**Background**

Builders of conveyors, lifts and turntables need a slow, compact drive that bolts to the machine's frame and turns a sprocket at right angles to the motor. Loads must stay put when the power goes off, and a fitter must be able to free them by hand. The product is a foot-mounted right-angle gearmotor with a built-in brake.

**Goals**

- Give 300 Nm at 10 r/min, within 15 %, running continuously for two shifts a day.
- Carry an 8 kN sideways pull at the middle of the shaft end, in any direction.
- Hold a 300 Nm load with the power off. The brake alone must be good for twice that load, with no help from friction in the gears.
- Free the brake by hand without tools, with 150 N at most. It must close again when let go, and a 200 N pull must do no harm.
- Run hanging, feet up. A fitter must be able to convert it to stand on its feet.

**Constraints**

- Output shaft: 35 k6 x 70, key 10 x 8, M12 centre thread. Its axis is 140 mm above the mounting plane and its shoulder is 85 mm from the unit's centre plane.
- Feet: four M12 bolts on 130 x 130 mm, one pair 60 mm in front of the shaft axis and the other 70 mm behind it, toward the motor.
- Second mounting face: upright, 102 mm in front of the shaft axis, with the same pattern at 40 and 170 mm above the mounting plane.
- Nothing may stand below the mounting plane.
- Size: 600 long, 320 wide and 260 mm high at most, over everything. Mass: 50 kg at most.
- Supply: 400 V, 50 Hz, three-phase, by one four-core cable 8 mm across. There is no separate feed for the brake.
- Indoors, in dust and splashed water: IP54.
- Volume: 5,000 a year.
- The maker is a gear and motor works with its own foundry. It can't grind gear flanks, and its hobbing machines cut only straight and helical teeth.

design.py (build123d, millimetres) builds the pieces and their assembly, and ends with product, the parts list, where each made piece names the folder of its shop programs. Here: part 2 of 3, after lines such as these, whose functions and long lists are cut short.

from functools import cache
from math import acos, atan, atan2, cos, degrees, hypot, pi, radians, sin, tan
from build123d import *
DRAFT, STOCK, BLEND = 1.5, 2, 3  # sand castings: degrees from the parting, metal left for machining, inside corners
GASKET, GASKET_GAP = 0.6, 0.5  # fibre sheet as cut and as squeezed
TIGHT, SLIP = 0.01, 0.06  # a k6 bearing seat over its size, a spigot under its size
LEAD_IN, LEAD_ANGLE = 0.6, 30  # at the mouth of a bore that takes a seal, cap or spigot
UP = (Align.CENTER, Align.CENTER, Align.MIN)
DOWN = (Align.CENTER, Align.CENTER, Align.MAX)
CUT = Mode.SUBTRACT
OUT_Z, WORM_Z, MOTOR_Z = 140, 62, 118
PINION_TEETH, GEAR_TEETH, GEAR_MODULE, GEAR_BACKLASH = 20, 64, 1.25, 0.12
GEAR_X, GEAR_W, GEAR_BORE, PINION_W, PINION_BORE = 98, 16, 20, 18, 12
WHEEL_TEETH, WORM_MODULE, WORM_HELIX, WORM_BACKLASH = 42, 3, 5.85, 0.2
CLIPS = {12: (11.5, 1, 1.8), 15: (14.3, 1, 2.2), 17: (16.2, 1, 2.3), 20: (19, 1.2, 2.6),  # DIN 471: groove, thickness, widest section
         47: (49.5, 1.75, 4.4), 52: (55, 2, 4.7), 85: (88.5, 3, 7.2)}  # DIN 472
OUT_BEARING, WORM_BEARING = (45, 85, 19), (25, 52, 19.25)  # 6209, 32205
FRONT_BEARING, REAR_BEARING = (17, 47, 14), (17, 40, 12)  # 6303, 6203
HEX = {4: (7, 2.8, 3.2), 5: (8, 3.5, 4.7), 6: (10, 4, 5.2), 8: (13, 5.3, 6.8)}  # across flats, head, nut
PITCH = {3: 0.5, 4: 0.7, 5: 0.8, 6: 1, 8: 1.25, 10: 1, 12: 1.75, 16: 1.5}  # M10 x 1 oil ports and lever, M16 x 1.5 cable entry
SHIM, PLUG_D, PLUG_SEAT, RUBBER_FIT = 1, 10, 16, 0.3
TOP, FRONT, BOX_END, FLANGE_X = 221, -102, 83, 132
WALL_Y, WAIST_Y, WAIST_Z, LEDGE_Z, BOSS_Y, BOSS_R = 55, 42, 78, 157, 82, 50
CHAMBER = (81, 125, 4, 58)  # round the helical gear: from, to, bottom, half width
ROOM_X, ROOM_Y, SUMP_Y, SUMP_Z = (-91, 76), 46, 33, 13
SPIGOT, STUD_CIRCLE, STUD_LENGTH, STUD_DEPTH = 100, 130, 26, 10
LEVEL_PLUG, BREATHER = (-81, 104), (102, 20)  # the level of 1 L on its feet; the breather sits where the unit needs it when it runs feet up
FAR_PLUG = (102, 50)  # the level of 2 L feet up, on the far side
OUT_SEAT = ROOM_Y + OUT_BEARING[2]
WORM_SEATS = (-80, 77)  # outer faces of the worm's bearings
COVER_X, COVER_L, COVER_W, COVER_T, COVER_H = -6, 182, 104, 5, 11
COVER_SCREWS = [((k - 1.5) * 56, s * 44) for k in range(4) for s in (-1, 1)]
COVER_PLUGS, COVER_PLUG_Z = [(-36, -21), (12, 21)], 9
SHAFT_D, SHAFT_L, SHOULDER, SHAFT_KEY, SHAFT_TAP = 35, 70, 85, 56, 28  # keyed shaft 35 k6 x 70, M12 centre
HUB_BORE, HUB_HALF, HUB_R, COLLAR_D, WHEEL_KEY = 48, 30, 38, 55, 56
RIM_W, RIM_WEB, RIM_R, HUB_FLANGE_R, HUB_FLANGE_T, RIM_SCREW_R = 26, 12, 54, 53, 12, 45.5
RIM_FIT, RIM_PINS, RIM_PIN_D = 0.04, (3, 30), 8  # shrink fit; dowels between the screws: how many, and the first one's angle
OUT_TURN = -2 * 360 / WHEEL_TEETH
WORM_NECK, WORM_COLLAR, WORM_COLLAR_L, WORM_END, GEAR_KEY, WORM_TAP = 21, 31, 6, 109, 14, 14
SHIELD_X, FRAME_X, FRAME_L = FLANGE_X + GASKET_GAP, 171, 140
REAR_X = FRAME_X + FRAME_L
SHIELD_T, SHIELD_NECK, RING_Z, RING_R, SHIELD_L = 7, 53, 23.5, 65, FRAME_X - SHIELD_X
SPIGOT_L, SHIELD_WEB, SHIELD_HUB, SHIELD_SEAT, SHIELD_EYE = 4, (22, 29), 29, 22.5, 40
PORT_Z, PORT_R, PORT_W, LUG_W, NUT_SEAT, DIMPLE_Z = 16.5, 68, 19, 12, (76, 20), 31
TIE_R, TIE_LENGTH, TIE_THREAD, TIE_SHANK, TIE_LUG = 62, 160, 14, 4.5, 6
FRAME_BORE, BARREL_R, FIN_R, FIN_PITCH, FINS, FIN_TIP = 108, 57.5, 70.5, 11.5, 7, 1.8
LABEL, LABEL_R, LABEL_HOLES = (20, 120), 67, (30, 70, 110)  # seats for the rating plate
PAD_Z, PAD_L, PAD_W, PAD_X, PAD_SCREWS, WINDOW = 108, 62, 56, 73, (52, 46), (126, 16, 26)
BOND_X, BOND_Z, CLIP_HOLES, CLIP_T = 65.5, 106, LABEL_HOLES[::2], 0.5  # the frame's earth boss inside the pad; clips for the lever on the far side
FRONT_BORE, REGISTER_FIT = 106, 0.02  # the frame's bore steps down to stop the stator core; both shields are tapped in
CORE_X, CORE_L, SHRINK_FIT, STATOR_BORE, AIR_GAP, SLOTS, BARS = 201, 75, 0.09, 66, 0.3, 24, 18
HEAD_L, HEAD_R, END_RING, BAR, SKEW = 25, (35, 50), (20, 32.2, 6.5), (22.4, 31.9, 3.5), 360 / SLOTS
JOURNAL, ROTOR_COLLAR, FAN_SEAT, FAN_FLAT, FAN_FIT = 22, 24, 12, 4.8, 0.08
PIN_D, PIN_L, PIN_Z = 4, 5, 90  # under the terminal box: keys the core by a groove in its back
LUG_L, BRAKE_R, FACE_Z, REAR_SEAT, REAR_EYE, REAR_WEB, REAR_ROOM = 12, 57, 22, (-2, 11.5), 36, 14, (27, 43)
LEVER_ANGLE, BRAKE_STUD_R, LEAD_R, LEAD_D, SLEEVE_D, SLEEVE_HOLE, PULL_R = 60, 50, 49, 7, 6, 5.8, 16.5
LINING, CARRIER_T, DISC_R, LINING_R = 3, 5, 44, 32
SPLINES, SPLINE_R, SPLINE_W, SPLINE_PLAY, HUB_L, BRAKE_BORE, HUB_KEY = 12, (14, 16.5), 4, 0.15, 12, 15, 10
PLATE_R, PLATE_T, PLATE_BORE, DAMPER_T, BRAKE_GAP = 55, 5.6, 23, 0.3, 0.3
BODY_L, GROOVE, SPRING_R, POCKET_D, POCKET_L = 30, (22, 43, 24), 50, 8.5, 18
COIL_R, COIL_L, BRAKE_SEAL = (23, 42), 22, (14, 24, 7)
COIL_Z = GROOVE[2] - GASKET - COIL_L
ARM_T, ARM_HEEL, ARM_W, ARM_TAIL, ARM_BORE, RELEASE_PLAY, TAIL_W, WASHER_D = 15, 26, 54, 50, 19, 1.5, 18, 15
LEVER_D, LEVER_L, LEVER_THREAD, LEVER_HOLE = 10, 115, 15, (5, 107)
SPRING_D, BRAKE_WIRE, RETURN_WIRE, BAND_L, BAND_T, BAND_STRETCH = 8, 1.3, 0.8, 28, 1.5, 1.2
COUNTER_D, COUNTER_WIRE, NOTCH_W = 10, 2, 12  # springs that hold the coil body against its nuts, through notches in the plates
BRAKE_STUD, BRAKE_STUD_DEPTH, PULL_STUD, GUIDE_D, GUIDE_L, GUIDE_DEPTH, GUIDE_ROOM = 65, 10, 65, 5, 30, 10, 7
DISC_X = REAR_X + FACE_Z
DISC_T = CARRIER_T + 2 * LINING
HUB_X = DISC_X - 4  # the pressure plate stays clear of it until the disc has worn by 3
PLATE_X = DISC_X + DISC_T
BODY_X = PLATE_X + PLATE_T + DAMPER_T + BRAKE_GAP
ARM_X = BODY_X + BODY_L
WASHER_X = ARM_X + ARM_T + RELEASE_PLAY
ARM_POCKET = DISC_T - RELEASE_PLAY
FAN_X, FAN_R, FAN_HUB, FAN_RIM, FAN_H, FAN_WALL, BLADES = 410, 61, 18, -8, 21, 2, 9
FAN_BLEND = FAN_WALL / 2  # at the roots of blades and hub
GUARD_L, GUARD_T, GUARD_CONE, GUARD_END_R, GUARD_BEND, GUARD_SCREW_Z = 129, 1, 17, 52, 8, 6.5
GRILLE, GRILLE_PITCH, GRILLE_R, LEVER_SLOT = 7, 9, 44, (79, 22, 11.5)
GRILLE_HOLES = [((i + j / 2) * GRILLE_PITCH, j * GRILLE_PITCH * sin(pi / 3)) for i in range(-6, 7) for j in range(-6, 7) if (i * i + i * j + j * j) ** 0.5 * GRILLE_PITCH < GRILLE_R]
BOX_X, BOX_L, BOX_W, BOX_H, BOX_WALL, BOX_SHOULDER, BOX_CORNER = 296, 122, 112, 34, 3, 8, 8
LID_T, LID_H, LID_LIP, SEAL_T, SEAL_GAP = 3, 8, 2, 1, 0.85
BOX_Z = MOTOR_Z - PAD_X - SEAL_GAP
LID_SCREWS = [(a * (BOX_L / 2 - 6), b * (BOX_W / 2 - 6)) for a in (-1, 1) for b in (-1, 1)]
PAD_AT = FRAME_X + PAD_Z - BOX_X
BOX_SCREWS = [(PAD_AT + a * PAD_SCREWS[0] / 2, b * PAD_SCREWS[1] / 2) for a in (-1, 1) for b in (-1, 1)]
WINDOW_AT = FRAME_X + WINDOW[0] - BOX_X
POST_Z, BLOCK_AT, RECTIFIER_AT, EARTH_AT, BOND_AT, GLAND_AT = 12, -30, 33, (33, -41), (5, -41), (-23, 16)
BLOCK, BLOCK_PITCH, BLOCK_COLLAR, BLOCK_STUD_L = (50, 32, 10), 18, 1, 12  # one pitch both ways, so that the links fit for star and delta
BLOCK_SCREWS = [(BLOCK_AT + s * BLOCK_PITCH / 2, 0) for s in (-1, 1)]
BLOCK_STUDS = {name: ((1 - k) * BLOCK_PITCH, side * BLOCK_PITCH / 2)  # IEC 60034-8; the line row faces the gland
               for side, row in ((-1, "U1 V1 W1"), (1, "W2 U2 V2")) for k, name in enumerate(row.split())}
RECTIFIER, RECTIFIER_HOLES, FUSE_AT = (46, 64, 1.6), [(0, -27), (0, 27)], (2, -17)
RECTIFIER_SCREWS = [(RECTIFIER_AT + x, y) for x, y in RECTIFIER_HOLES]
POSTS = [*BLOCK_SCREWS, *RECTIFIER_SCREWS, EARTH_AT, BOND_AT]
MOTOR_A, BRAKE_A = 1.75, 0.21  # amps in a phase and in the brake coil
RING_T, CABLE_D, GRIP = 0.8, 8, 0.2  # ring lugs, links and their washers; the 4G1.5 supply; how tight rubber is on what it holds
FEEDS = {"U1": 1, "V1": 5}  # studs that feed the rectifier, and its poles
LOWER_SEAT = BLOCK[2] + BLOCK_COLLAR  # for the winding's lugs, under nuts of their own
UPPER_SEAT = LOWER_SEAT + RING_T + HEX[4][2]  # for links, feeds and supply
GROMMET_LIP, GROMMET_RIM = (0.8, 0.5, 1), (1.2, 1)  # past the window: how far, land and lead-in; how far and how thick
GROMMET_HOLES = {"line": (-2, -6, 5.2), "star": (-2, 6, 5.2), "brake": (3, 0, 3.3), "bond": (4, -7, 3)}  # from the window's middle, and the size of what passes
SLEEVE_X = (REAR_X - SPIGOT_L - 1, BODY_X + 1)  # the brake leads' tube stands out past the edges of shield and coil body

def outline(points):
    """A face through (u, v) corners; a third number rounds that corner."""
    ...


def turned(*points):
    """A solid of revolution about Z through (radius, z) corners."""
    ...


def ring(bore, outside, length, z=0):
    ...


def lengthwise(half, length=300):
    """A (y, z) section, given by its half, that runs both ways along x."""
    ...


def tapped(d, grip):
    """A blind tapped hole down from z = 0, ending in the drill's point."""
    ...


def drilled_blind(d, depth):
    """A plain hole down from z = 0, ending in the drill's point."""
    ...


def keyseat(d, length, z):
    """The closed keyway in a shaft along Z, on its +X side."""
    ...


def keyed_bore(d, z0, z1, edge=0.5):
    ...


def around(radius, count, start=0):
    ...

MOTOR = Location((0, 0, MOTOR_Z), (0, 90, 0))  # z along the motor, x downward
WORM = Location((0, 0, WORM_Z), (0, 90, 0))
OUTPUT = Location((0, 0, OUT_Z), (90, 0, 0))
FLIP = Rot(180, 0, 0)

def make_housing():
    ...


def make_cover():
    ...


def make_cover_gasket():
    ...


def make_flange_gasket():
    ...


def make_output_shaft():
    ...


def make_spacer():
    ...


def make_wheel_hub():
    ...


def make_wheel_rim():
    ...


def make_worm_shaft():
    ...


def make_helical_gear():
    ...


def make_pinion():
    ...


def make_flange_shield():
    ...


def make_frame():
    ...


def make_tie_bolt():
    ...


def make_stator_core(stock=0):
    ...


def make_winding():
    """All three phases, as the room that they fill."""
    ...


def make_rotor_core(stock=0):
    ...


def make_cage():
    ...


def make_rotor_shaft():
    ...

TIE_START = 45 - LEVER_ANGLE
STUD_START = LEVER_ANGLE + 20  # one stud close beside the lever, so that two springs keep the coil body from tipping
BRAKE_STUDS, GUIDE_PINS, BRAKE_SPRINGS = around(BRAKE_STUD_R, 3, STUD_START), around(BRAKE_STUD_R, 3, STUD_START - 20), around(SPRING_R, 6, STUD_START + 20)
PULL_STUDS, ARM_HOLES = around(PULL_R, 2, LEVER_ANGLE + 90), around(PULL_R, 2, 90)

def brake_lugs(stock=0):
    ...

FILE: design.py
def make_brake_shield():
    (r0, r1), front, register, seat = REAR_ROOM, -SPIGOT_L, (FRAME_BORE + REGISTER_FIT) / 2, REAR_BEARING[1] / 2
    with BuildPart() as part:
        add(brake_lugs())
        Cylinder(FIN_R - 0.1, LUG_L, align=UP, mode=Mode.INTERSECT)
        add(turned((seat + 0.5, front), (r0, front), (r0 + 1, REAR_WEB, 3), (r1 - 1, REAR_WEB, 3), (r1, front), (register - 0.5, front), (register, front + 0.5), (register, 0),
                   (BRAKE_R + STOCK, 0), (BRAKE_R + STOCK + 0.3, LUG_L), (BRAKE_R, LUG_L), (BRAKE_R, FACE_Z), (REAR_EYE / 2, FACE_Z), (REAR_EYE / 2, REAR_SEAT[1]), (seat, REAR_SEAT[1]), (seat, front + 0.5)))
        add([Pos(x, y) * ring(0, 5.5, LUG_L) for x, y in around(TIE_R, 4, 45)], mode=CUT)
        add([Rot(0, 0, 45 + 90 * k) * Location((TIE_R, 0, GUARD_SCREW_Z), (0, 90, 0)) * ring(0, 4, FIN_R - TIE_R) for k in range(4)], mode=CUT)
        add([Pos(x, y, FACE_Z) * tapped(5, BRAKE_STUD_DEPTH) for x, y in BRAKE_STUDS], mode=CUT)
        add([Pos(x, y, FACE_Z) * drilled_blind(GUIDE_D, GUIDE_DEPTH + 2) for x, y in GUIDE_PINS], mode=CUT)
        with Locations((LEAD_R, 0)):  # in line with the frame's window
            Hole(SLEEVE_HOLE / 2)
    return part.part


def splined(play):
    with BuildSketch() as section:
        Circle(SPLINE_R[0] + play)
        with PolarLocations(0, SPLINES):
            root, tip, half = SPLINE_R[0] - 1, SPLINE_R[1] + play, SPLINE_W / 2 + play
            add(outline([(root, -half - 0.6), (tip, 0.6 - half, 0.7), (tip, half - 0.6, 0.7), (root, half + 0.6)]))
    return section.sketch


def make_brake_hub():
    with BuildPart() as part:
        with BuildSketch():
            add(splined(0))
        extrude(amount=HUB_L)
        add(keyed_bore(BRAKE_BORE, -1, HUB_L + 1), mode=CUT)
    return part.part


def make_disc_carrier():
    with BuildPart() as part:
        with BuildSketch():
            Circle(DISC_R)
            add(splined(SPLINE_PLAY), mode=CUT)
        extrude(amount=CARRIER_T)
    return part.part


def make_lining():
    return turned((LINING_R, 0), (DISC_R, 0), (DISC_R - 0.2, LINING), (LINING_R + 0.2, LINING))


def brake_plate(thickness, guide_hole, pull_hole):
    with BuildPart() as part:
        with BuildSketch():
            Circle(PLATE_R)
            Circle(PLATE_BORE / 2, mode=CUT)
            with PolarLocations(BRAKE_STUD_R + NOTCH_W / 2, 3, STUD_START):
                SlotOverall(2 * NOTCH_W, NOTCH_W, mode=CUT)
        extrude(amount=thickness)
        for places, d in ((GUIDE_PINS, guide_hole), (PULL_STUDS, pull_hole), ([(LEAD_R, 0)], LEAD_D)):
            with Locations(*places):
                Hole(d / 2)
    return part.part


def make_pressure_plate():
    return brake_plate(PLATE_T, 5.3, 5)


def make_damping_plate():
    return brake_plate(DAMPER_T, 6, 6)


def coil_groove(top=0):
    r0, r1, deep = GROOVE
    return turned((r0 - 0.6, top), (r1 + 0.6, top), (r1, deep, 1), (r0, deep, 1))


def seal_seat():
    """(radius, z) of the seat for the shaft seal, from the back of the coil body."""
    r, floor = BRAKE_SEAL[1] / 2, BODY_L - BRAKE_SEAL[2] - 1
    return [(r + LEAD_IN / 2, BODY_L), (r, BODY_L - 1), (r, floor), (PLATE_BORE / 2, floor)]


def make_coil_body():
    with BuildPart() as part:
        add(turned((PLATE_BORE / 2, 0), (BRAKE_R, 0), (BRAKE_R, BODY_L), *seal_seat()))
        add([Pos(x, y) * FLIP * drilled_blind(GUIDE_D + 1, GUIDE_ROOM) for x, y in GUIDE_PINS], mode=CUT)
        add(coil_groove(), mode=CUT)
        add([Pos(x, y) * ring(0, POCKET_D, POCKET_L) for x, y in BRAKE_SPRINGS], mode=CUT)
        for places, d in ((BRAKE_STUDS, 5.3), (PULL_STUDS, 5.6)):
            with Locations(*places):
                Hole(d / 2)
        with BuildSketch():  # way out for the leads
            with Locations((LEAD_R - 5, 0)):
                SlotOverall(10 + LEAD_D, LEAD_D)
        extrude(amount=8, mode=CUT)
    return part.part


def make_brake_coil():
    return turned((COIL_R[0], 0), (COIL_R[1], 0), (COIL_R[1], COIL_L), (COIL_R[0], COIL_L))


def make_coil_washer():
    """Insulates the coil from the floor of its groove."""
    return ring(2 * COIL_R[0], 2 * COIL_R[1], GASKET)


def make_potting():
    with BuildPart() as part:
        add(coil_groove())
        add(ring(0, 2 * BRAKE_R, 0.5), mode=CUT)
        add(ring(2 * COIL_R[0], 2 * COIL_R[1], COIL_L + GASKET, COIL_Z), mode=CUT)
    return part.part


def arm_casting(stock=0):
    half, tail = ARM_W / 2, TAIL_W / 2
    with BuildPart() as part:
        with BuildSketch(Plane.XY.offset(-stock)):
            add(outline([(-ARM_HEEL, -14, 4), (-10, -half, 10), (12, -half, 12), (32, -tail, 12), (ARM_TAIL, -tail, 2), (ARM_TAIL, tail, 2), (32, tail, 12), (12, half, 12), (-10, half, 10), (-ARM_HEEL, 14, 4)]))
        extrude(amount=ARM_T + 2 * stock, taper=DRAFT)
    return part.part


def make_release_arm():
    with BuildPart() as part:
        add(arm_casting())
        Hole(ARM_BORE / 2)
        with Locations(*[(x, y, ARM_T) for x, y in ARM_HOLES]):
            CounterBoreHole(3.3, 4.5, ARM_POCKET)
        add(Location((ARM_TAIL, 0, ARM_T / 2), (0, 90, 0)) * tapped(LEVER_D, LEVER_THREAD), mode=CUT)
    return part.part


def make_lever():
    """Screwed in by hand; the cross hole takes a pin to undo it."""
    r = LEVER_D / 2
    with BuildPart() as part:
        add(turned((0, 0), (r - 0.8, 0), (r, 0.8), (r, LEVER_L - 0.8), (r - 0.8, LEVER_L), (0, LEVER_L)))
        with Locations(Location((0, 0, LEVER_HOLE[1]), (0, 90, 0))):
            Hole(LEVER_HOLE[0] / 2)
    return part.part


def make_brake_spring():
    return ring(SPRING_D - 2 * BRAKE_WIRE, SPRING_D, POCKET_L + BRAKE_GAP)


def make_counter_spring():
    return ring(COUNTER_D - 2 * COUNTER_WIRE, COUNTER_D, BODY_X - DISC_X)


def make_return_spring():
    return ring(SPRING_D - 2 * RETURN_WIRE, SPRING_D, DISC_T)


def make_sealing_band():
    return ring(2 * BRAKE_R - BAND_STRETCH, 2 * (BRAKE_R + BAND_T) - BAND_STRETCH, BAND_L)  # stretched on


def fan_cone(lift):
    """Points of the fan's back plate, from the hub to the rim."""
    return [(FAN_SEAT / 2 + 2.5, FAN_HUB / 2 + lift), (FAN_R - 4, FAN_RIM + lift), (FAN_R, FAN_RIM + lift)]


def fan_blades():
    """They stop short of the rim, to leave room for the blend at their roots."""
    root, tip = 0.6 + (FAN_H - FAN_RIM) * tan(radians(0.75)), FAN_R - 1.5 * FAN_BLEND
    with BuildPart() as part:
        with BuildSketch(Plane.YZ):
            add(outline([(-root, FAN_RIM), (root, FAN_RIM), (0.6, FAN_H), (-0.6, FAN_H)]))
        blade = extrude(amount=FAN_R, mode=Mode.PRIVATE)
        with PolarLocations(0, BLADES):
            add(blade)
        add(turned(*fan_cone(1)[:2], (tip, FAN_RIM + 1), (tip - 0.5, FAN_H - 8), (FAN_R - 11, FAN_H), (26, FAN_H), (13.5, FAN_HUB / 2)), mode=Mode.INTERSECT)
    return part.part


def make_fan():
    (root, *under), (top_root, knee, rim), blades = fan_cone(0), fan_cone(FAN_WALL), fan_blades()
    hub = root[0] - 0.2
    plate = turned((0, 0), (hub, 0), (*root, FAN_BLEND), *under, rim, (*knee, 8), (*top_root, FAN_BLEND), (hub, FAN_HUB), (0, FAN_HUB)).rotate(Axis.Z, 180)
    with BuildPart() as part:
        add([plate, blades])
        fillet(new_edges(plate, blades, combined=part.part), FAN_BLEND)
        with BuildSketch():  # grips the shaft and its flat, without draft
            Circle((FAN_SEAT - FAN_FIT) / 2)
            with Locations((FAN_FLAT - FAN_FIT / 4, 0)):
                Rectangle(FAN_SEAT, FAN_SEAT, align=(Align.MIN, Align.CENTER), mode=CUT)
        extrude(amount=FAN_HUB, mode=CUT)
        Cylinder(FAN_SEAT / 2 + 0.3, 1, align=UP, mode=CUT)
    return part.part


def guard_form(out, start=0):
    """The room inside the guard (out = 0) or its outside (out = GUARD_T)."""
    slope = atan((FIN_R + GUARD_T - GUARD_END_R) / GUARD_CONE)
    r, end, back = FIN_R + out, GUARD_L - GUARD_T + out, GUARD_T - out
    return turned((0, start), (r, start), (r, GUARD_L - GUARD_CONE - back * tan(slope / 2), GUARD_BEND - back),
                  (GUARD_END_R - back * tan(pi / 4 - slope / 2), end, GUARD_BEND - back), (0, end))


def make_fan_guard():
    with BuildPart() as part:
        add(guard_form(GUARD_T))
        add(guard_form(0), mode=CUT)
        with Locations(*GRILLE_HOLES):
            Hole(GRILLE / 2)
        add([Rot(0, 0, TIE_START + 90 * k) * Location((TIE_R, 0, GUARD_SCREW_Z), (0, 90, 0)) * ring(0, 4.5, 15) for k in range(4)], mode=CUT)
        with BuildSketch(Plane.YZ.offset(TIE_R)):
            with Locations((0, LEVER_SLOT[0])):
                SlotOverall(*LEVER_SLOT[1:], rotation=90)
        extrude(amount=15, mode=CUT)
    return part.part


# ---------------------------------------------------------------- terminal box; +z is toward the lid

def box_form(inset):
    """The outside of the terminal box, or the room within a wall of that thickness; a saddle clears the motor."""
    flat = PAD_W / 2 + 1 + inset / 3
    with BuildPart() as part:
        with BuildSketch(Plane.XY.offset(BOX_H)):
            RectangleRounded(BOX_L - 2 * inset, BOX_W - 2 * inset, BOX_CORNER - inset)
        extrude(amount=inset - BOX_H - BOX_SHOULDER, taper=DRAFT)
        fillet(part.faces().sort_by(Axis.Z)[0].edges(), 4.5 - inset)
        add(lengthwise([(flat + 21, inset - 12), (flat, inset, 5)], BOX_L), mode=CUT)
    return part.part


def gland_place():
    return Pos(GLAND_AT[0], (BOX_H - GLAND_AT[1]) * tan(radians(DRAFT)) - BOX_W / 2, GLAND_AT[1]) * Rot(90 + DRAFT, 0, 0)


def box_casting():
    with BuildPart() as room:
        add(box_form(BOX_WALL))
        with Locations(*[(x, y, BOX_H) for x, y in LID_SCREWS]):
            Cone(4.8, 4, BOX_H + BOX_SHOULDER, align=DOWN, mode=CUT)
        with Locations(*[(x, y, POST_Z) for x, y in POSTS]):
            Cone(4.6, 3.8, POST_Z + BOX_SHOULDER, align=DOWN, mode=CUT)
        with BuildSketch(Plane.XY.offset(GLAND_AT[1] + 13)):  # thicker wall at the cable entry
            with Locations((GLAND_AT[0], -BOX_W / 2)):
                RectangleRounded(26, 10, 2)
        extrude(amount=-BOX_H - 2, taper=-DRAFT, mode=CUT)
    with BuildPart() as part:
        add(box_form(0))
        add(room.part, mode=CUT)
        with BuildSketch():
            with Locations((WINDOW_AT, 0)):
                SlotOverall(WINDOW[2], WINDOW[1], rotation=90)
        extrude(amount=BOX_WALL, taper=-DRAFT, mode=CUT)
    return part.part


def make_terminal_box():
    with BuildPart() as part:
        add(box_casting())
        add([Pos(x, y) * ring(0, 4.5, BOX_WALL) for x, y in BOX_SCREWS], mode=CUT)
        add([Pos(x, y, BOX_H) * tapped(4, 8) for x, y in LID_SCREWS], mode=CUT)
        add([Pos(x, y, POST_Z) * tapped(4, 6.5) for x, y in POSTS], mode=CUT)
        add(gland_place() * ring(0, 16, 10, -9), mode=CUT)  # cable entry M16 x 1.5
    return part.part


def lid_crown(inset, start):
    with BuildPart() as part:
        with BuildSketch(Plane.XY.offset(start)):
            x, y, cut = BOX_L / 2 - inset, BOX_W / 2 - inset, 21 - 0.6 * inset
            add(outline([(a * u, b * v, 5) for a, b in ((1, 1), (-1, 1), (-1, -1), (1, -1)) for u, v in ((x, y - cut), (x - cut, y))[::a * b]]))
        extrude(amount=LID_H - inset - start, taper=6)
        fillet(part.faces().sort_by(Axis.Z)[-1].edges(), 3.5 - inset * 0.8)
    return part.part


def make_lid():
    with BuildPart() as part:
        with BuildSketch():
            RectangleRounded(BOX_L + 2 * LID_LIP, BOX_W + 2 * LID_LIP, BOX_CORNER + LID_LIP)
        extrude(amount=LID_T, taper=DRAFT)
        add(lid_crown(0, 1))
        add(lid_crown(BOX_WALL, 0), mode=CUT)
        add([Pos(x, y) * turned((0, 0), (2.5, 0), (2.3, LID_T), (0, LID_T)) for x, y in LID_SCREWS], mode=CUT)
    return part.part


def make_lid_gasket():
    with BuildPart() as part:
        with BuildSketch():
            RectangleRounded(BOX_L + LID_LIP, BOX_W + LID_LIP, BOX_CORNER - 1)
            RectangleRounded(BOX_L - 8, BOX_W - 8, 22, mode=CUT)
            with Locations(*LID_SCREWS):
                Circle(2.2, mode=CUT)
        extrude(amount=SEAL_T)
    return part.part


def make_box_gasket():
    with BuildPart() as part:
        with BuildSketch():
            RectangleRounded(PAD_L + 1, PAD_W + 1, 5)
            Rectangle(PAD_L - 7, PAD_SCREWS[1] - 11, mode=CUT)
            with GridLocations(*PAD_SCREWS, 2, 2):
                Circle(2.2, mode=CUT)
        extrude(amount=SEAL_T)
    return part.part


def make_grommet():
    """Snaps into the floor of the box and grips each bundle in a hole of its own."""
    (lip, land, lead), (rim, thick) = GROMMET_LIP, GROMMET_RIM
    with BuildPart() as part:
        for over, z, high, taper in ((lip, -land, -lead, 45), (lip, 0, -land, 0), (GRIP / 2, 0, BOX_WALL, 0), (rim, BOX_WALL, thick, 0)):
            with BuildSketch(Plane.XY.offset(z)):
                SlotOverall(WINDOW[2] + 2 * over, WINDOW[1] + 2 * over, rotation=90)
            extrude(amount=high, taper=taper)
        for x, y, d in GROMMET_HOLES.values():
            with Locations((x, y)):
                Hole((d - GRIP) / 2)
    return part.part


def make_rectifier():
    with BuildPart() as part:
        Box(*RECTIFIER, align=UP)
        with Locations(*RECTIFIER_HOLES):
            Hole(2.15)
        with Locations(FUSE_AT):  # for the fuse holder's peg
            Hole(1.35)
    return part.part


# ---------------------------------------------------------------- bought parts, by their outer sizes

def bearing_rings(bore, outside, width, tapered=False):
    """Inner ring, and outer ring with the balls or rollers."""
    r, track, big, mid = bore / 2, (bore + 0.32 * (outside - bore)) / 2, outside / 2, width / 2
    race = [(track + 2, 0), (track, width)] if tapered else [(track, 0), (track, mid - 2), (track - 1, mid - 1), (track - 1, mid + 1), (track, mid + 2), (track, width)]
    return turned((r, width, 1), (r, 0, 1), *race), turned((big, width, 1), (big, 0, 1), *[(x + 0.04, z) for x, z in race])


def make_circlip(d):
    groove, thickness, wide = CLIPS[d]
    way = 1 if groove < d else -1
    small, big = sorted([(groove / 2, 0), (groove / 2 + way * 0.75 * wide, way * 0.25 * wide)])
    with BuildPart() as part:
        with BuildSketch():
            for (radius, x), mode in ((big, Mode.ADD), (small, CUT)):
                with Locations((x, 0)):
                    Circle(radius, mode=mode)
            Rectangle(2 * d, d / 6, align=(Align.MAX, Align.CENTER), mode=CUT)
        extrude(amount=thickness)
    return part.part


def make_key(d, length):
    return keyseat(d, length, 0)


def make_shaft_seal(bore, outside, width):
    """DIN 3760, open toward z = 0."""
    r, big = bore / 2, outside / 2 + RUBBER_FIT / 2
    return turned((r - 0.02, 1), (r + 3, 1), (r + 3, width - 2), (big - 2, width - 2), (big - 2, 0), (big, 0), (big, width), (r + 1, width), (r + 1, 3), (r - 0.02, 2))


def make_cap(outside, width):
    big = outside / 2 + RUBBER_FIT / 2
    return turned((0, width - 2), (big - 2, width - 2), (big - 2, 0), (big, 0), (big, width), (0, width))


def hexagon(flats, high, z=0):
    with BuildPart() as part:
        with BuildSketch(Plane.XY.offset(z)):
            RegularPolygon(flats / 2, 6, major_radius=False)
        extrude(amount=high)
        add(turned((0, z), (flats / 2, z), (0.58 * flats, z + 0.06 * flats), (0.58 * flats, z + high - 0.06 * flats), (flats / 2, z + high), (0, z + high)), mode=Mode.INTERSECT)
    return part.part


def shank(d, length):
    return turned((0, 0), (d / 2, 0), (d / 2, 0.5 - length), (d / 2 - 0.5, -length), (0, -length))


def make_stud(d, length):
    return turned((0, 0), (d / 2 - 0.5, 0), (d / 2, -0.5), (d / 2, 0.5 - length), (d / 2 - 0.5, -length), (0, -length))


def make_dowel(d, length):
    return turned((0, 0), (0.4 * d, 0), (d / 2, 0.1 * d), (d / 2, length - 0.1 * d), (0.4 * d, length), (0, length))


def make_hex_screw(d, length):
    return hexagon(*HEX[d][:2]) + shank(d, length)


def make_pan_screw(length, d=4, head=8, high=3.1):
    with BuildPart() as part:
        add([shank(d, length), turned((0, 0), (head / 2, 0), (head / 2, high, 0.55 * high), (0, high))])
        with Locations((0, 0, high)):
            Box(d, 0.9, 0.9 * d, mode=CUT)
            Box(0.9, d, 0.9 * d, mode=CUT)
    return part.part


def make_socket_screw(d, length, head, socket):
    return shank(d, length) + ring(0, head, d) - hexagon(socket, d, d / 2)


def make_nut(d):
    return hexagon(HEX[d][0], HEX[d][2]) - ring(0, d, 2 * d)


def make_lock_nut():
    return make_nut(5) + turned((2.5, 4.7), (3.75, 4.7), (3.2, 6.2), (2.5, 6.2))


def make_plug():
    return shank(PLUG_D, 8) + ring(0, 14, 3) - hexagon(5, 6, -2)


def make_breather():
    return shank(PLUG_D, 8) + hexagon(12, 6) + turned((0, 6), (4, 6), (4, 11), (5.5, 11), (5.5, 18, 2), (0, 18)) - ring(0, 3, 20, -8) - Pos(0, 0, 9) * Rot(90, 0, 0) * Cylinder(1, 10)


def make_gland():
    """Tightened, with its insert closed on the cable."""
    body = ring(0, 16, 8, -8) + hexagon(19, 3.5) + ring(0, 15.2, 2, 3.5) + turned((0, 5.5), (10.6, 5.5), (10.6, 25, 4), (0, 25))
    return body - ring(0, 10, 33, -8) + ring(CABLE_D - GRIP, 10, 8, 15)


def make_lever_clip():
    """Two sprung jaws on a foot; the lever lies along y."""
    jaw = [(4, 0), (4, 3.5), (3.6, 5.2), (5.4, 9.5), (4, 13.4), (5.4, 15.5)]
    half = jaw + [(x - CLIP_T, z or CLIP_T) for x, z in reversed(jaw)]
    with BuildPart() as part:
        with BuildSketch(Plane.XZ):
            add(outline(half + [(-x, z) for x, z in reversed(half)]))
        extrude(amount=4, both=True)
        Cylinder(1.7, 2, mode=CUT)
    return part.part


def make_terminal_block():
    """Six M4 studs, each with two nuts and a washer, drawn up on their lugs; links across one row make the star point."""
    flats, _, nut = HEX[4]
    with BuildPart() as part:
        Box(*BLOCK, align=UP)
        with Locations(*[(x - BLOCK_AT, y, BLOCK[2]) for x, y in BLOCK_SCREWS]):
            CounterBoreHole(2.2, 4.3, 4)
        for name, place in BLOCK_STUDS.items():
            top = UPPER_SEAT + RING_T * (1 + (name in FEEDS))
            with Locations(place):
                add([ring(0, 4, BLOCK_STUD_L, BLOCK[2]), ring(0, 8, BLOCK_COLLAR, BLOCK[2]), hexagon(flats, nut, UPPER_SEAT - nut), ring(0, 8, RING_T, top), hexagon(flats, nut, top + RING_T)])
        with Locations((*BLOCK_STUDS["U2"], UPPER_SEAT)):
            Box(2 * BLOCK_PITCH + 8, 8, RING_T, align=UP)
    return part.part


if __name__ == "__main__":
    along = lambda z: Pos(0, 0, z)
    point = lambda place, x=0, y=0, z=0: list((place * Pos(x, y, z)).position)
    COVER = Pos(COVER_X, 0, TOP + GASKET_GAP)
    SHAFT = OUTPUT * Rot(0, 0, 90 + OUT_TURN)
    ROTOR = MOTOR * Rot(0, 0, 180 / PINION_TEETH)
    SHIELD = MOTOR * along(SHIELD_X) * Rot(0, 0, 225)
    BRAKE = MOTOR * Rot(0, 0, LEVER_ANGLE)
    BOX = Pos(BOX_X, 0, BOX_Z) * FLIP
    LID = BOX * along(BOX_H + SEAL_GAP)
    BOND = MOTOR * Location((BOND_X, 0, FRAME_X + BOND_Z), (0, 90, 0))
    EARTHS = (BOX * Pos(*EARTH_AT, POST_Z), BOX * Pos(*BOND_AT, POST_Z), BOND)  # the supply's earth, and both ends of the lead from box to frame
    STOWS = [MOTOR * Location((0, LABEL_R, FRAME_X + z), (-90, 0, 0)) for z in CLIP_HOLES]
    ENDS = (OUTPUT, OUTPUT * FLIP)
    FRONT_X = SHIELD_X + SHIELD_SEAT - FRONT_BEARING[2]
    WORM_PLACES = (WORM * along(WORM_SEATS[0] + WORM_BEARING[2]) * FLIP, WORM * along(WORM_SEATS[1] - WORM_BEARING[2]))
    out_rings, worm_rings, front_rings, rear_rings = [bearing_rings(*b, b == WORM_BEARING) for b in (OUT_BEARING, WORM_BEARING, FRONT_BEARING, REAR_BEARING)]
    plug, clip_12, lock_nut, return_spring, lining = make_plug(), make_circlip(12), make_lock_nut(), make_return_spring(), make_lining()
    cover_screw, rim_screw, tie_bolt, guard_screw = make_hex_screw(6, 16), make_socket_screw(8, 25, 13, 6), make_tie_bolt(), make_hex_screw(4, 6)
    long_screw, short_screw, nut, brake_spring, washer = make_pan_screw(12), make_pan_screw(8), make_nut(8), make_brake_spring(), ring(5.3, WASHER_D, 1.2)
    assembly = Compound(children=[
        Location() * make_housing(),  # Housing-1
        COVER * along(-(GASKET + GASKET_GAP) / 2) * make_cover_gasket(),  # Cover gasket-1
        COVER * make_cover(),  # Cover-1
        *[COVER * Pos(x, y, COVER_T) * cover_screw for x, y in COVER_SCREWS],  # Cover screw
        *[COVER * Pos(x, y, COVER_PLUG_Z) * plug for x, y in COVER_PLUGS],  # Oil plug
        Location((LEVEL_PLUG[0], 1 - WALL_Y, LEVEL_PLUG[1]), (90, 0, 0)) * plug,  # Oil plug-3
        SHIELD * Location((PORT_R, 0, PORT_Z), (0, 90, 0)) * plug,  # Oil plug-4
        Location((FAR_PLUG[0], CHAMBER[3] - 1, FAR_PLUG[1]), (-90, 0, 0)) * plug,  # Oil plug-5
        Location((BREATHER[0], 1 - CHAMBER[3], BREATHER[1]), (90, 0, 0)) * make_breather(),  # Breather-1
        SHAFT * make_output_shaft(),  # Output shaft-1
        SHAFT * along(SHOULDER + SHAFT_L / 2) * make_key(SHAFT_D, SHAFT_KEY),  # Output key-1
        SHAFT * make_key(HUB_BORE, WHEEL_KEY),  # Wheel key-1
        SHAFT * make_wheel_hub(),  # Wheel hub-1
        SHAFT * make_wheel_rim(),  # Worm wheel-1
        *[SHAFT * Pos(x, y, RIM_WEB / 2 + HUB_FLANGE_T) * rim_screw for x, y in around(RIM_SCREW_R, 6)],  # Rim screw
        *[SHAFT * Pos(x, y, -RIM_WEB / 2) * make_dowel(RIM_PIN_D, RIM_WEB + HUB_FLANGE_T) for x, y in around(RIM_SCREW_R, *RIM_PINS)],  # Rim dowel
        SHAFT * along(-ROOM_Y) * make_spacer(),  # Spacer-1
        *[end * along(ROOM_Y) * out_rings[0] for end in ENDS],  # Output bearing inner
        *[end * along(ROOM_Y) * out_rings[1] for end in ENDS],  # Output bearing outer
        *[end * along(OUT_SEAT) * ring(65, 85, SHIM) for end in ENDS],  # Output shim
        *[end * along(OUT_SEAT + SHIM) * make_circlip(85) for end in ENDS],  # Output circlip
        ENDS[0] * along(BOSS_Y - 11) * make_shaft_seal(45, 85, 10),  # Output seal-1
        ENDS[1] * along(BOSS_Y - 11) * make_cap(85, 10),  # Output cap-1
        WORM * make_worm_shaft(),  # Worm shaft-1
        *[place * worm_rings[0] for place in WORM_PLACES],  # Worm bearing inner
        *[place * worm_rings[1] for place in WORM_PLACES],  # Worm bearing outer
        WORM * along(WORM_SEATS[0] - SHIM) * ring(42, 52, SHIM),  # Worm shim-1
        WORM * along(WORM_SEATS[0] - SHIM) * FLIP * make_circlip(52),  # Worm circlip-1
        WORM * along(FRONT + 9) * FLIP * make_cap(52, 7),  # Worm cap-1
        WORM * along(GEAR_X) * make_key(GEAR_BORE, GEAR_KEY),  # Gear key-1
        WORM * along(GEAR_X) * make_helical_gear(),  # Helical gear-1
        WORM * along(GEAR_X + GEAR_W / 2) * make_circlip(GEAR_BORE),  # Gear circlip-1
        *[MOTOR * Pos(x, y, FLANGE_X - STUD_DEPTH + STUD_LENGTH) * make_stud(8, STUD_LENGTH) for x, y in around(STUD_CIRCLE / 2, 4)],  # Flange stud
        *[MOTOR * Pos(x, y, SHIELD_X + SHIELD_T) * nut for x, y in around(STUD_CIRCLE / 2, 4)],  # Flange nut
        MOTOR * along(SHIELD_X - (GASKET + GASKET_GAP) / 2) * make_flange_gasket(),  # Flange gasket-1
        SHIELD * make_flange_shield(),  # Flange shield-1
        SHIELD * along(1 - SPIGOT_L) * make_shaft_seal(17, 47, 7),  # Motor seal-1
        MOTOR * along(FRONT_X) * front_rings[0],  # Front bearing inner-1
        MOTOR * along(FRONT_X) * front_rings[1],  # Front bearing outer-1
        MOTOR * along(FRONT_X) * FLIP * make_circlip(47),  # Shield circlip-1
        ROTOR * along(FRONT_X) * FLIP * make_circlip(17),  # Bearing circlip-1
        MOTOR * along(FRAME_X) * make_frame(),  # Frame-1
        MOTOR * along(CORE_X) * make_stator_core(),  # Stator core-1
        MOTOR * along(CORE_X) * make_winding(),  # Winding-1
        MOTOR * Location((BARREL_R, 0, FRAME_X + PIN_Z), (0, -90, 0)) * ring(PIN_D - 1.6, PIN_D + 4 * TIGHT, PIN_L),  # Stator pin-1
        *[place * make_lever_clip() for place in STOWS],  # Lever clip
        *[place * along(CLIP_T) * make_pan_screw(5, 3, 5.6, 2.4) for place in STOWS],  # Clip screw
        ROTOR * along(CORE_X) * make_rotor_shaft(),  # Rotor shaft-1
        ROTOR * along(CORE_X) * make_rotor_core(),  # Rotor core-1
        ROTOR * along(CORE_X) * make_cage(),  # Cage-1
        ROTOR * along(GEAR_X) * make_key(PINION_BORE, GEAR_KEY),  # Pinion key-1
        ROTOR * along(GEAR_X) * make_pinion(),  # Pinion-1
        ROTOR * along(GEAR_X - PINION_W / 2) * FLIP * clip_12,  # End circlip-1
        MOTOR * along(REAR_X + REAR_SEAT[0]) * rear_rings[0],  # Rear bearing inner-1
        MOTOR * along(REAR_X + REAR_SEAT[0]) * rear_rings[1],  # Rear bearing outer-1
        MOTOR * along(REAR_X + REAR_SEAT[0] + REAR_BEARING[2]) * ring(33, 39.5, 1.5),  # Wave washer-1
        MOTOR * along(REAR_X) * make_brake_shield(),  # Brake shield-1
        *[MOTOR * Pos(x, y, REAR_X + LUG_L) * tie_bolt for x, y in around(TIE_R, 4, 45)],  # Tie bolt
        ROTOR * along(HUB_X + HUB_L / 2) * make_key(BRAKE_BORE, HUB_KEY),  # Hub key-1
        ROTOR * along(HUB_X) * make_brake_hub(),  # Brake hub-1
        ROTOR * along(HUB_X + HUB_L) * make_circlip(BRAKE_BORE),  # Hub circlip-1
        ROTOR * along(DISC_X + LINING) * make_disc_carrier(),  # Brake disc-1
        ROTOR * along(DISC_X + LINING) * FLIP * lining,  # Brake lining-1
        ROTOR * along(PLATE_X - LINING) * lining,  # Brake lining-2
        *[MOTOR * Pos(x, y, DISC_X - BRAKE_STUD_DEPTH + BRAKE_STUD) * make_stud(5, BRAKE_STUD) for x, y in BRAKE_STUDS],  # Brake stud
        *[MOTOR * Pos(x, y, DISC_X) * make_counter_spring() for x, y in BRAKE_STUDS],  # Counter spring
        *[MOTOR * Pos(x, y, DISC_X - GUIDE_DEPTH) * make_dowel(GUIDE_D, GUIDE_L) for x, y in GUIDE_PINS],  # Guide pin
        MOTOR * along(PLATE_X) * make_pressure_plate(),  # Pressure plate-1
        MOTOR * along(PLATE_X + PLATE_T) * make_damping_plate(),  # Damping plate-1
        *[MOTOR * Pos(x, y, BODY_X - BRAKE_GAP) * brake_spring for x, y in BRAKE_SPRINGS],  # Brake spring
        MOTOR * along(BODY_X) * make_coil_body(),  # Coil body-1

        MOTOR * along(seal_seat()[-1][1] + BODY_X) * make_shaft_seal(*BRAKE_SEAL),  # Brake seal-1
        MOTOR * along(BODY_X + COIL_Z + COIL_L) * make_coil_washer(),  # Coil washer-1
        MOTOR * along(BODY_X + COIL_Z) * make_brake_coil(),  # Brake coil-1
        MOTOR * along(BODY_X) * make_potting(),  # Potting-1
        *[MOTOR * Pos(x, y, ARM_X) * lock_nut for x, y in BRAKE_STUDS],  # Lock nut
        MOTOR * Pos(LEAD_R, 0, SLEEVE_X[0]) * ring(SLEEVE_D - 1, SLEEVE_D, SLEEVE_X[1] - SLEEVE_X[0]),  # Lead sleeve-1
        MOTOR * along(DISC_X - 4.5) * make_sealing_band(),  # Sealing band-1
        *[MOTOR * Pos(x, y, PLATE_X + PULL_STUD) * make_stud(5, PULL_STUD) for x, y in PULL_STUDS],  # Release stud
        BRAKE * along(ARM_X) * make_release_arm(),  # Release arm-1
        *[MOTOR * Pos(x, y, WASHER_X - DISC_T) * return_spring for x, y in PULL_STUDS],  # Return spring
        *[MOTOR * Pos(x, y, WASHER_X) * washer for x, y in PULL_STUDS],  # Release washer
        *[MOTOR * Pos(x, y, WASHER_X + 1.2) * lock_nut for x, y in PULL_STUDS],  # Lock nut
        BRAKE * Location((ARM_TAIL - LEVER_THREAD, 0, ARM_X + ARM_T / 2), (0, 90, 0)) * make_lever(),  # Hand lever-1
        ROTOR * along(FAN_X) * make_fan(),  # Fan-1
        ROTOR * along(FAN_X + FAN_HUB) * clip_12,  # End circlip-2
        BRAKE * along(REAR_X) * make_fan_guard(),  # Fan guard-1
        *[MOTOR * Rot(0, 0, 45 + 90 * k) * Location((FIN_R + GUARD_T, 0, REAR_X + GUARD_SCREW_Z), (0, 90, 0)) * guard_screw for k in range(4)],  # Guard screw
        BOX * Pos(PAD_AT, 0, -(SEAL_T + SEAL_GAP) / 2) * make_box_gasket(),  # Box gasket-1
        BOX * make_terminal_box(),  # Terminal box-1
        BOX * Pos(WINDOW_AT, 0) * make_grommet(),  # Grommet-1
        *[BOX * Pos(x, y, BOX_WALL) * long_screw for x, y in BOX_SCREWS],  # Box screw
        BOX * Pos(BLOCK_AT, 0, POST_Z) * make_terminal_block(),  # Terminal block-1
        *[BOX * Pos(x, y, POST_Z + 6) * long_screw for x, y in BLOCK_SCREWS],  # Box screw
        BOX * Pos(RECTIFIER_AT, 0, POST_Z) * make_rectifier(),  # Rectifier-1
        *[BOX * Pos(x, y, POST_Z + RECTIFIER[2]) * short_screw for x, y in RECTIFIER_SCREWS],  # Board screw
        *[place * ring(4.3, 8, RING_T) for place in EARTHS],  # Lock washer
        *[place * along(2 * RING_T) * short_screw for place in EARTHS],  # Earth screw
        BOX * gland_place() * make_gland(),  # Cable gland-1
        LID * along(-(SEAL_T + SEAL_GAP) / 2) * make_lid_gasket(),  # Lid gasket-1
        LID * make_lid(),  # Terminal lid-1
        *[LID * Pos(x, y, LID_T) * long_screw for x, y in LID_SCREWS],  # Box screw
    ])

    PAINT = "#66739a paint"
    made = lambda material, finish, names, **more: {n: {"folder": n.lower().replace(" ", "_"), "material": material, "finish": finish, **more} for n in names.split(", ")}
    thread = lambda d, z0, z1, male=True, x=0, y=0: [{"male": male, "d": d, "pitch": PITCH[d], "from": [x, y, z0], "to": [x, y, z1]}]
    unit = lambda name, material="steel", **more: {"bought": name, "material": material, **more}
    clip = lambda name: unit(name, "spring steel", finish="blackened steel", flexible=True)
    held = lambda band, *rounds: {"features": [{"at": [0, d / 2, z], "size": band} for d, z in rounds]}
    copies = lambda name, last, first=1: [f"{name}-{k}" for k in range(first, last + 1)]
    one = lambda names: [n if n[-1].isdigit() else n + "-1" for n in names.split(", ")]
    put = lambda names, way, travel: {"put": one(names) if isinstance(names, str) else names, "from": list(way), "travel": travel}
    each = lambda names, way, travel: [put([n], way, travel) for n in one(names)]
    turn = lambda place, x=1, y=0, z=0: list((place * Pos(x, y, z)).position - place.position)
    X, Y, Z, BACK, NEAR, BELOW = (1, 0, 0), (0, 1, 0), (0, 0, 1), (-1, 0, 0), (0, -1, 0), (0, 0, -1)
    RELEASE = degrees(atan((RELEASE_PLAY + BRAKE_GAP) / (ARM_HEEL + WASHER_D / 2)))
    DROP = MOTOR_Z - WORM_Z
    RATIO = GEAR_TEETH / PINION_TEETH * WHEEL_TEETH

    # Wiring: free lengths, and the fitter's points in the terminal box's axes
    ENTRY, STUDS = BOX * gland_place(), BOX * Pos(BLOCK_AT, 0, POST_Z)
    INWARD = turn(ENTRY, *BELOW)
    LINES, COLOURS = {"U1": "L1", "V1": "L2", "W1": "L3"}, {"U": "brown", "V": "black", "W": "grey"}
    COIL_LEADS = [("L1", 2, "white"), ("TAP", 3, "red"), ("END", 4, "blue")]  # start, tap and end: net, pole of the rectifier, colour
    CORES = [*[(net, n, COLOURS[n[0]], MOTOR_A + BRAKE_A * (n in FEEDS)) for n, net in LINES.items()], ("PE", "PE", "green-yellow", 0)]  # net, terminal, colour, amps
    led = lambda *places, side=1: [point(BOX, x, side * y, z) for x, y, z in places]
    lug = lambda on, place, angle, after, **more: {"on": on, "by": "ring M4", "at": point(place), "out": turn(BOX * Rot(0, 0, angle)), "row": BELOW, "after": after, **more}
    stud = lambda name, z, angle, after="Box screw-5", **more: lug("Terminal block-1", STUDS * Pos(*BLOCK_STUDS[name], z), angle, after, **more)
    earth = lambda k, angle, **more: lug(f"Earth screw-{k}", EARTHS[k - 1] * along(RING_T), angle, f"Earth screw-{k}", **more)
    grommet = lambda hole: {"by": "Grommet-1", "at": point(BOX * Pos(WINDOW_AT, 0), *GROMMET_HOLES[hole][:2], BOX_WALL / 2), "along": BELOW, "after": "Grommet-1"}
    sleeved = lambda *via: {"via": via, "cover": "white sleeve"}  # glass braid with silicone, class H
    rectifier = {"board": "Rectifier-1", "ref": "J1", "after": "Board screw-1"}

    def stator_leads(row, side):
        """Three ends of the winding, laced to its rear head, run in one sleeve to their side of the terminal block; their lugs are crimped on after threading."""
        names, (x, y, _) = [n for n, place in BLOCK_STUDS.items() if place[1] * side > 0], GROMMET_HOLES[row]
        tails = [(26, (-6, 28, 18)), (36, (-21, 27, 18)), (54, (-24, 29, 12), (-39, 27, 19))]
        return {"name": f"Stator {row} leads", "after": "@case",
                "ends": {"head": {"on": "Winding-1", "by": "lead", "at": point(MOTOR, (HEAD_R[1] ** 2 - y * y) ** 0.5, -y, BOX_X + WINDOW_AT + x), "out": BELOW, "row": Y, "pitch": 2.3},
                         **{n: stud(n, LOWER_SEAT, 70 * side, fitted_in_place=True) for n in names}},
                "holds": {"grommet": grommet(row), "fork": {"at": point(BOX, -3, 20 * side, 11), "along": turn(BOX * Rot(0, 0, 115 * side))}},
                "runs": [sleeved("head", 26, "grommet", 20, "fork"), *[["fork", free, *led(*places, side=side), n] for n, (free, *places) in zip(names, tails)]],
                "wires": [[LINES.get(n, "STAR"), f"head.{k}", f"{n}.1", f"0.75 mm2 silicone 600 V {COLOURS[n[0]]}", MOTOR_A] for k, n in enumerate(names, 1)]}

    harnesses = [
        stator_leads("line", -1), stator_leads("star", 1),
        # Potted with the coil; they slide in their tube, and their bow in the frame's window takes up the 2 mm by which the coil body is reset as the disc wears
        {"name": "Brake leads", "after": "@magnet",
         "ends": {"coil": {"on": "Brake coil-1", "by": "lead", "at": point(MOTOR, GROOVE[1] + 0.5, 0, BODY_X + 6), "out": BELOW, "row": Y, "pitch": 1.5}, "J1": rectifier},
         "holds": {"grommet": grommet("brake")},
         "runs": [sleeved("coil", 83, *[point(MOTOR, LEAD_R, 0, x) for x in reversed(SLEEVE_X)], *led((4, 0, -17)), "grommet"), ["grommet", 25, "J1"]],
         "wires": [[net, f"coil.{k}", f"J1.{pole}", f"0.5 mm2 PTFE 600 V {colour}", BRAKE_A] for k, (net, pole, colour) in enumerate(COIL_LEADS, 1)]},
        {"name": "Rectifier feeds", "after": "Board screw-1",
         "ends": {**{n: stud(n, UPPER_SEAT, 30) for n in FEEDS}, **{f"J1 {LINES[n]}": rectifier for n in FEEDS}},
         "runs": [["U1", 35, *led((1, 7, 30), (0, 17, 25)), "J1 L1"], ["V1", 34, *led((-12, 0, 27), (-2, -4, 24)), "J1 L2"]],
         "wires": [[LINES[n], f"{n}.1", f"J1 {LINES[n]}.{pole}", f"0.75 mm2 silicone 600 V {COLOURS[n[0]]}", BRAKE_A] for n, pole in FEEDS.items()]},
        # Across the box gasket; screwed to the frame before the box goes on
        {"name": "Frame bond", "after": "Earth screw-3",
         "ends": {"frame": earth(3, -90), "box": earth(2, 90, fitted_in_place=True)},
         "holds": {"grommet": grommet("bond")},
         "runs": [["frame", 46, *led((-11, -20, -9), (1, -16, -11)), "grommet", 32, *led((5, -17, 14)), "box"]],
         "wires": [["PE", "frame.1", "box.1", "1.5 mm2 silicone green-yellow"]]},
        # 3 x 400 V from a motor protective switch; the earth core is the longest, and the last to tear off
        {"name": "Supply", "after": "Cable gland-1",
         "ends": {"mains": {"by": "open", "at": point(ENTRY, z=70), "out": INWARD}, "jacket": {"by": "strip", "at": point(ENTRY, z=-10), "along": INWARD},
                  **{n: stud(n, UPPER_SEAT + RING_T * (n in FEEDS), -90, "Cable gland-1") for n in LINES}, "PE": earth(1, 180)},
         "holds": {"gland": {"by": "Cable gland-1", "at": point(ENTRY, z=19), "along": INWARD}},
         "runs": [["mains", 51, "gland", 29, "jacket"], *[["jacket", free, n] for n, free in zip(LINES, (34, 32, 42))], ["jacket", 56, *led((-12, -35, 17), (5, -35, 23)), "PE"]],
         "cables": [{"kind": "4G1.5 oil-resistant cable", "d": CABLE_D, "from": "mains", "to": "jacket", "cores": [[net, net, net, colour, amps] for net, _, colour, amps in CORES]}],
         "wires": [[net, f"jacket.{net}", f"{n}.1", f"1.5 mm2 {colour}", amps] for net, n, colour, amps in CORES]},
    ]

    product = {
        "name": "Helical-worm gearmotor with brake",
        "yearly": 5000,
        "pieces": {
            **made("cast iron", PAINT, "Housing, Cover"),
            **made("cast iron", PAINT, "Brake shield", threads=[t for x, y in BRAKE_STUDS for t in thread(5, FACE_Z, FACE_Z - BRAKE_STUD_DEPTH - 1, False, x, y)]),
            **made("cast iron", "cast iron", "Wheel hub"),
            **made("ductile iron", PAINT, "Coil body"),
            **made("aluminium A380", PAINT, "Frame, Terminal box, Terminal lid"),
            **made("aluminium A380", "aluminium", "Cage"),
            **made("steel C45", "steel", "Output shaft, Rotor shaft, Spacer"),
            **made("alloy steel 42CrMo4", "steel", "Worm shaft, Helical gear, Pinion"),
            "Worm wheel": unit("worm wheel rim to drawing, 42 throated teeth hobbed by a worm-gear maker", "bronze CuSn12", finish="bronze",
                               threads=[t for x, y in around(RIM_SCREW_R, 6) for t in thread(8, RIM_WEB / 2, -RIM_WEB / 2, False, x, y)]),
            **made("vulcanised fibre", "dark grey paper", "Cover gasket, Flange gasket, Coil washer"),
            **made("rubber NBR", "black rubber", "Box gasket, Lid gasket, Sealing band, Grommet"),
            **made("electrical steel M400-50A", "steel", "Stator core, Rotor core"),
            **made("copper winding", "copper", "Winding, Brake coil"),
            **made("cast epoxy", "#c9a24b plastic", "Potting"),
            **made("sintered steel", "steel", "Brake hub, Brake disc"),
            **made("bakelite", "black plastic", "Brake lining"),  # resin-bonded friction material
            **made("mild steel S235", "steel", "Pressure plate", threads=[t for x, y in PULL_STUDS for t in thread(5, PLATE_T, 0, False, x, y)]),
            **made("alloy steel 42CrMo4", "zinc steel", "Hand lever", threads=thread(LEVER_D, 0, LEVER_THREAD + 1)),
            **made("bolt steel 23MnB4", "zinc steel", "Tie bolt", threads=thread(5, -TIE_LENGTH, TIE_THREAD - TIE_LENGTH)),
            **made("ductile iron", PAINT, "Release arm", threads=[{"male": False, "d": LEVER_D, "pitch": PITCH[LEVER_D], "from": [ARM_TAIL, 0, ARM_T / 2], "to": [ARM_TAIL - LEVER_THREAD, 0, ARM_T / 2]}]),
            **made("cast iron", PAINT, "Flange shield", threads=[t for x, y in around(TIE_R, 4) for t in thread(5, SHIELD_L, SHIELD_L - 9, False, x, y)]),
            **made("stainless steel 304", "stainless steel", "Damping plate"),
            **made("spring steel", "steel", "Brake spring, Counter spring, Return spring"),
            **made("PA6-GF30", "#e8e6d8 plastic", "Fan"),
            **made("steel DC01", PAINT, "Fan guard"),
            **made("FR4", "green", "Rectifier"),
            # Studs, rim screws and guard screws go in with thread locker
            "Cover screw": {"bought": "ISO4017 M6x16", "finish": PAINT},
            "Rim screw": {"bought": "ISO4762 M8x25"},
            "Rim dowel": {"bought": f"ISO2338 {RIM_PIN_D}x{RIM_WEB + HUB_FLANGE_T}"},
            "Guide pin": {"bought": f"ISO2338 {GUIDE_D}x{GUIDE_L}"},
            "Lever clip": clip("spring clip for a 10 mm rod, zinc flake coated"),
            "Clip screw": {"bought": "ISO7045 M3x5"},
            "Flange stud": unit("stud DIN 939 M8x16 8.8", finish="zinc steel", threads=thread(8, 0, -13) + thread(8, STUD_DEPTH - STUD_LENGTH, -STUD_LENGTH)),
            "Flange nut": {"bought": "ISO4032 M8", "finish": PAINT},
            "Brake stud": unit("stud DIN 835 M5x55 8.8", finish="zinc steel", threads=thread(5, 0, -16) + thread(5, BRAKE_STUD_DEPTH - BRAKE_STUD, -BRAKE_STUD)),
            "Release stud": unit("stud DIN 938 M5x60 8.8", finish="zinc steel", threads=thread(5, 0, -16) + thread(5, PLATE_T - PULL_STUD, -PULL_STUD)),
            "Stator pin": unit("spring pin ISO 8752 4x5", "spring steel", finish="blackened steel"),
            "Lock nut": {"bought": "ISO7040 M5"},
            "Release washer": unit("large washer ISO 7093 5.3x15x1.2", finish="zinc steel"),
            "Guard screw": {"bought": "ISO4017 M4x6", "finish": PAINT},
            "Box screw": {"bought": "ISO7045 M4x12"},
            "Board screw": {"bought": "ISO7045 M4x8"},
            "Earth screw": {"bought": "ISO7045 M4x8"},
            "Lock washer": unit("serrated lock washer DIN 6798 A 4.3", "spring steel"),
            "Cable gland": {"bought": "GLAND M16"},
            **{f"{name} bearing {side}": unit(size, finish="steel") for side in ("inner", "outer") for name, size in
               (("Output", "BEARING 6209"), ("Worm", "tapered roller bearing 32205"),
                ("Front", "ball bearing 6303-2RS, sealed and greased for life"), ("Rear", "ball bearing 6203-2RS, sealed and greased for life"))},
            "Oil plug": unit("screw plug DIN 908 M10x1 with sealing coat", finish="zinc steel", threads=thread(PLUG_D, 0, -8)),
            "Breather": unit("breather valve M10x1 with sealing coat and transport seal", "brass", finish=PAINT, threads=thread(PLUG_D, 0, -8)),
            "Output key": unit("parallel key DIN 6885 A 10x8x56"),
            "Wheel key": unit("parallel key DIN 6885 A 14x9x56"),
            "Gear key": unit("parallel key DIN 6885 A 6x6x14"),
            "Pinion key": unit("parallel key DIN 6885 A 4x4x14"),
            "Hub key": unit("parallel key DIN 6885 A 5x5x10"),
            "Output shim": unit("shim ring set DIN 988 65x85, chosen at assembly"),
            "Worm shim": unit("shim ring set DIN 988 42x52, chosen at assembly"),
            "Output circlip": clip("circlip DIN 472 85x3"),
            "Worm circlip": clip("circlip DIN 472 52x2"),
            "Shield circlip": clip("circlip DIN 472 47x1.75"),
            "Gear circlip": clip("circlip DIN 471 20x1.2"),
            "Bearing circlip": clip("circlip DIN 471 17x1"),
            "Hub circlip": clip("circlip DIN 471 15x1"),
            "End circlip": clip("circlip DIN 471 12x1"),
            "Wave washer": unit("wave spring washer for bearing 6203, 33x39.5, 3 high when free", "spring steel"),
            "Output seal": unit("radial shaft seal DIN 3760 45x85x10 NBR", "rubber NBR", finish="#4a4f66 rubber"),
            "Motor seal": unit("radial shaft seal DIN 3760 17x47x7 NBR", "rubber NBR", finish="black rubber"),
            "Brake seal": unit("radial shaft seal DIN 3760 14x24x7 NBR, packed with grease", "rubber NBR", finish="black rubber"),
            "Output cap": unit("sealing cap 85x10 NBR on steel", "rubber NBR", finish="#4a4f66 rubber"),
            "Worm cap": unit("sealing cap 52x7 NBR on steel", "rubber NBR", finish="#4a4f66 rubber"),
            "Lead sleeve": unit("PTFE tube 6 x 0.5, cut to length", "PTFE", finish="white plastic"),  # stiff enough to keep the brake leads off disc and plates
            "Terminal block": unit("motor terminal block, six M4 studs with star links, 500 V 16 A", "bakelite", finish="#d8d2c0 plastic", grams=60),
        },
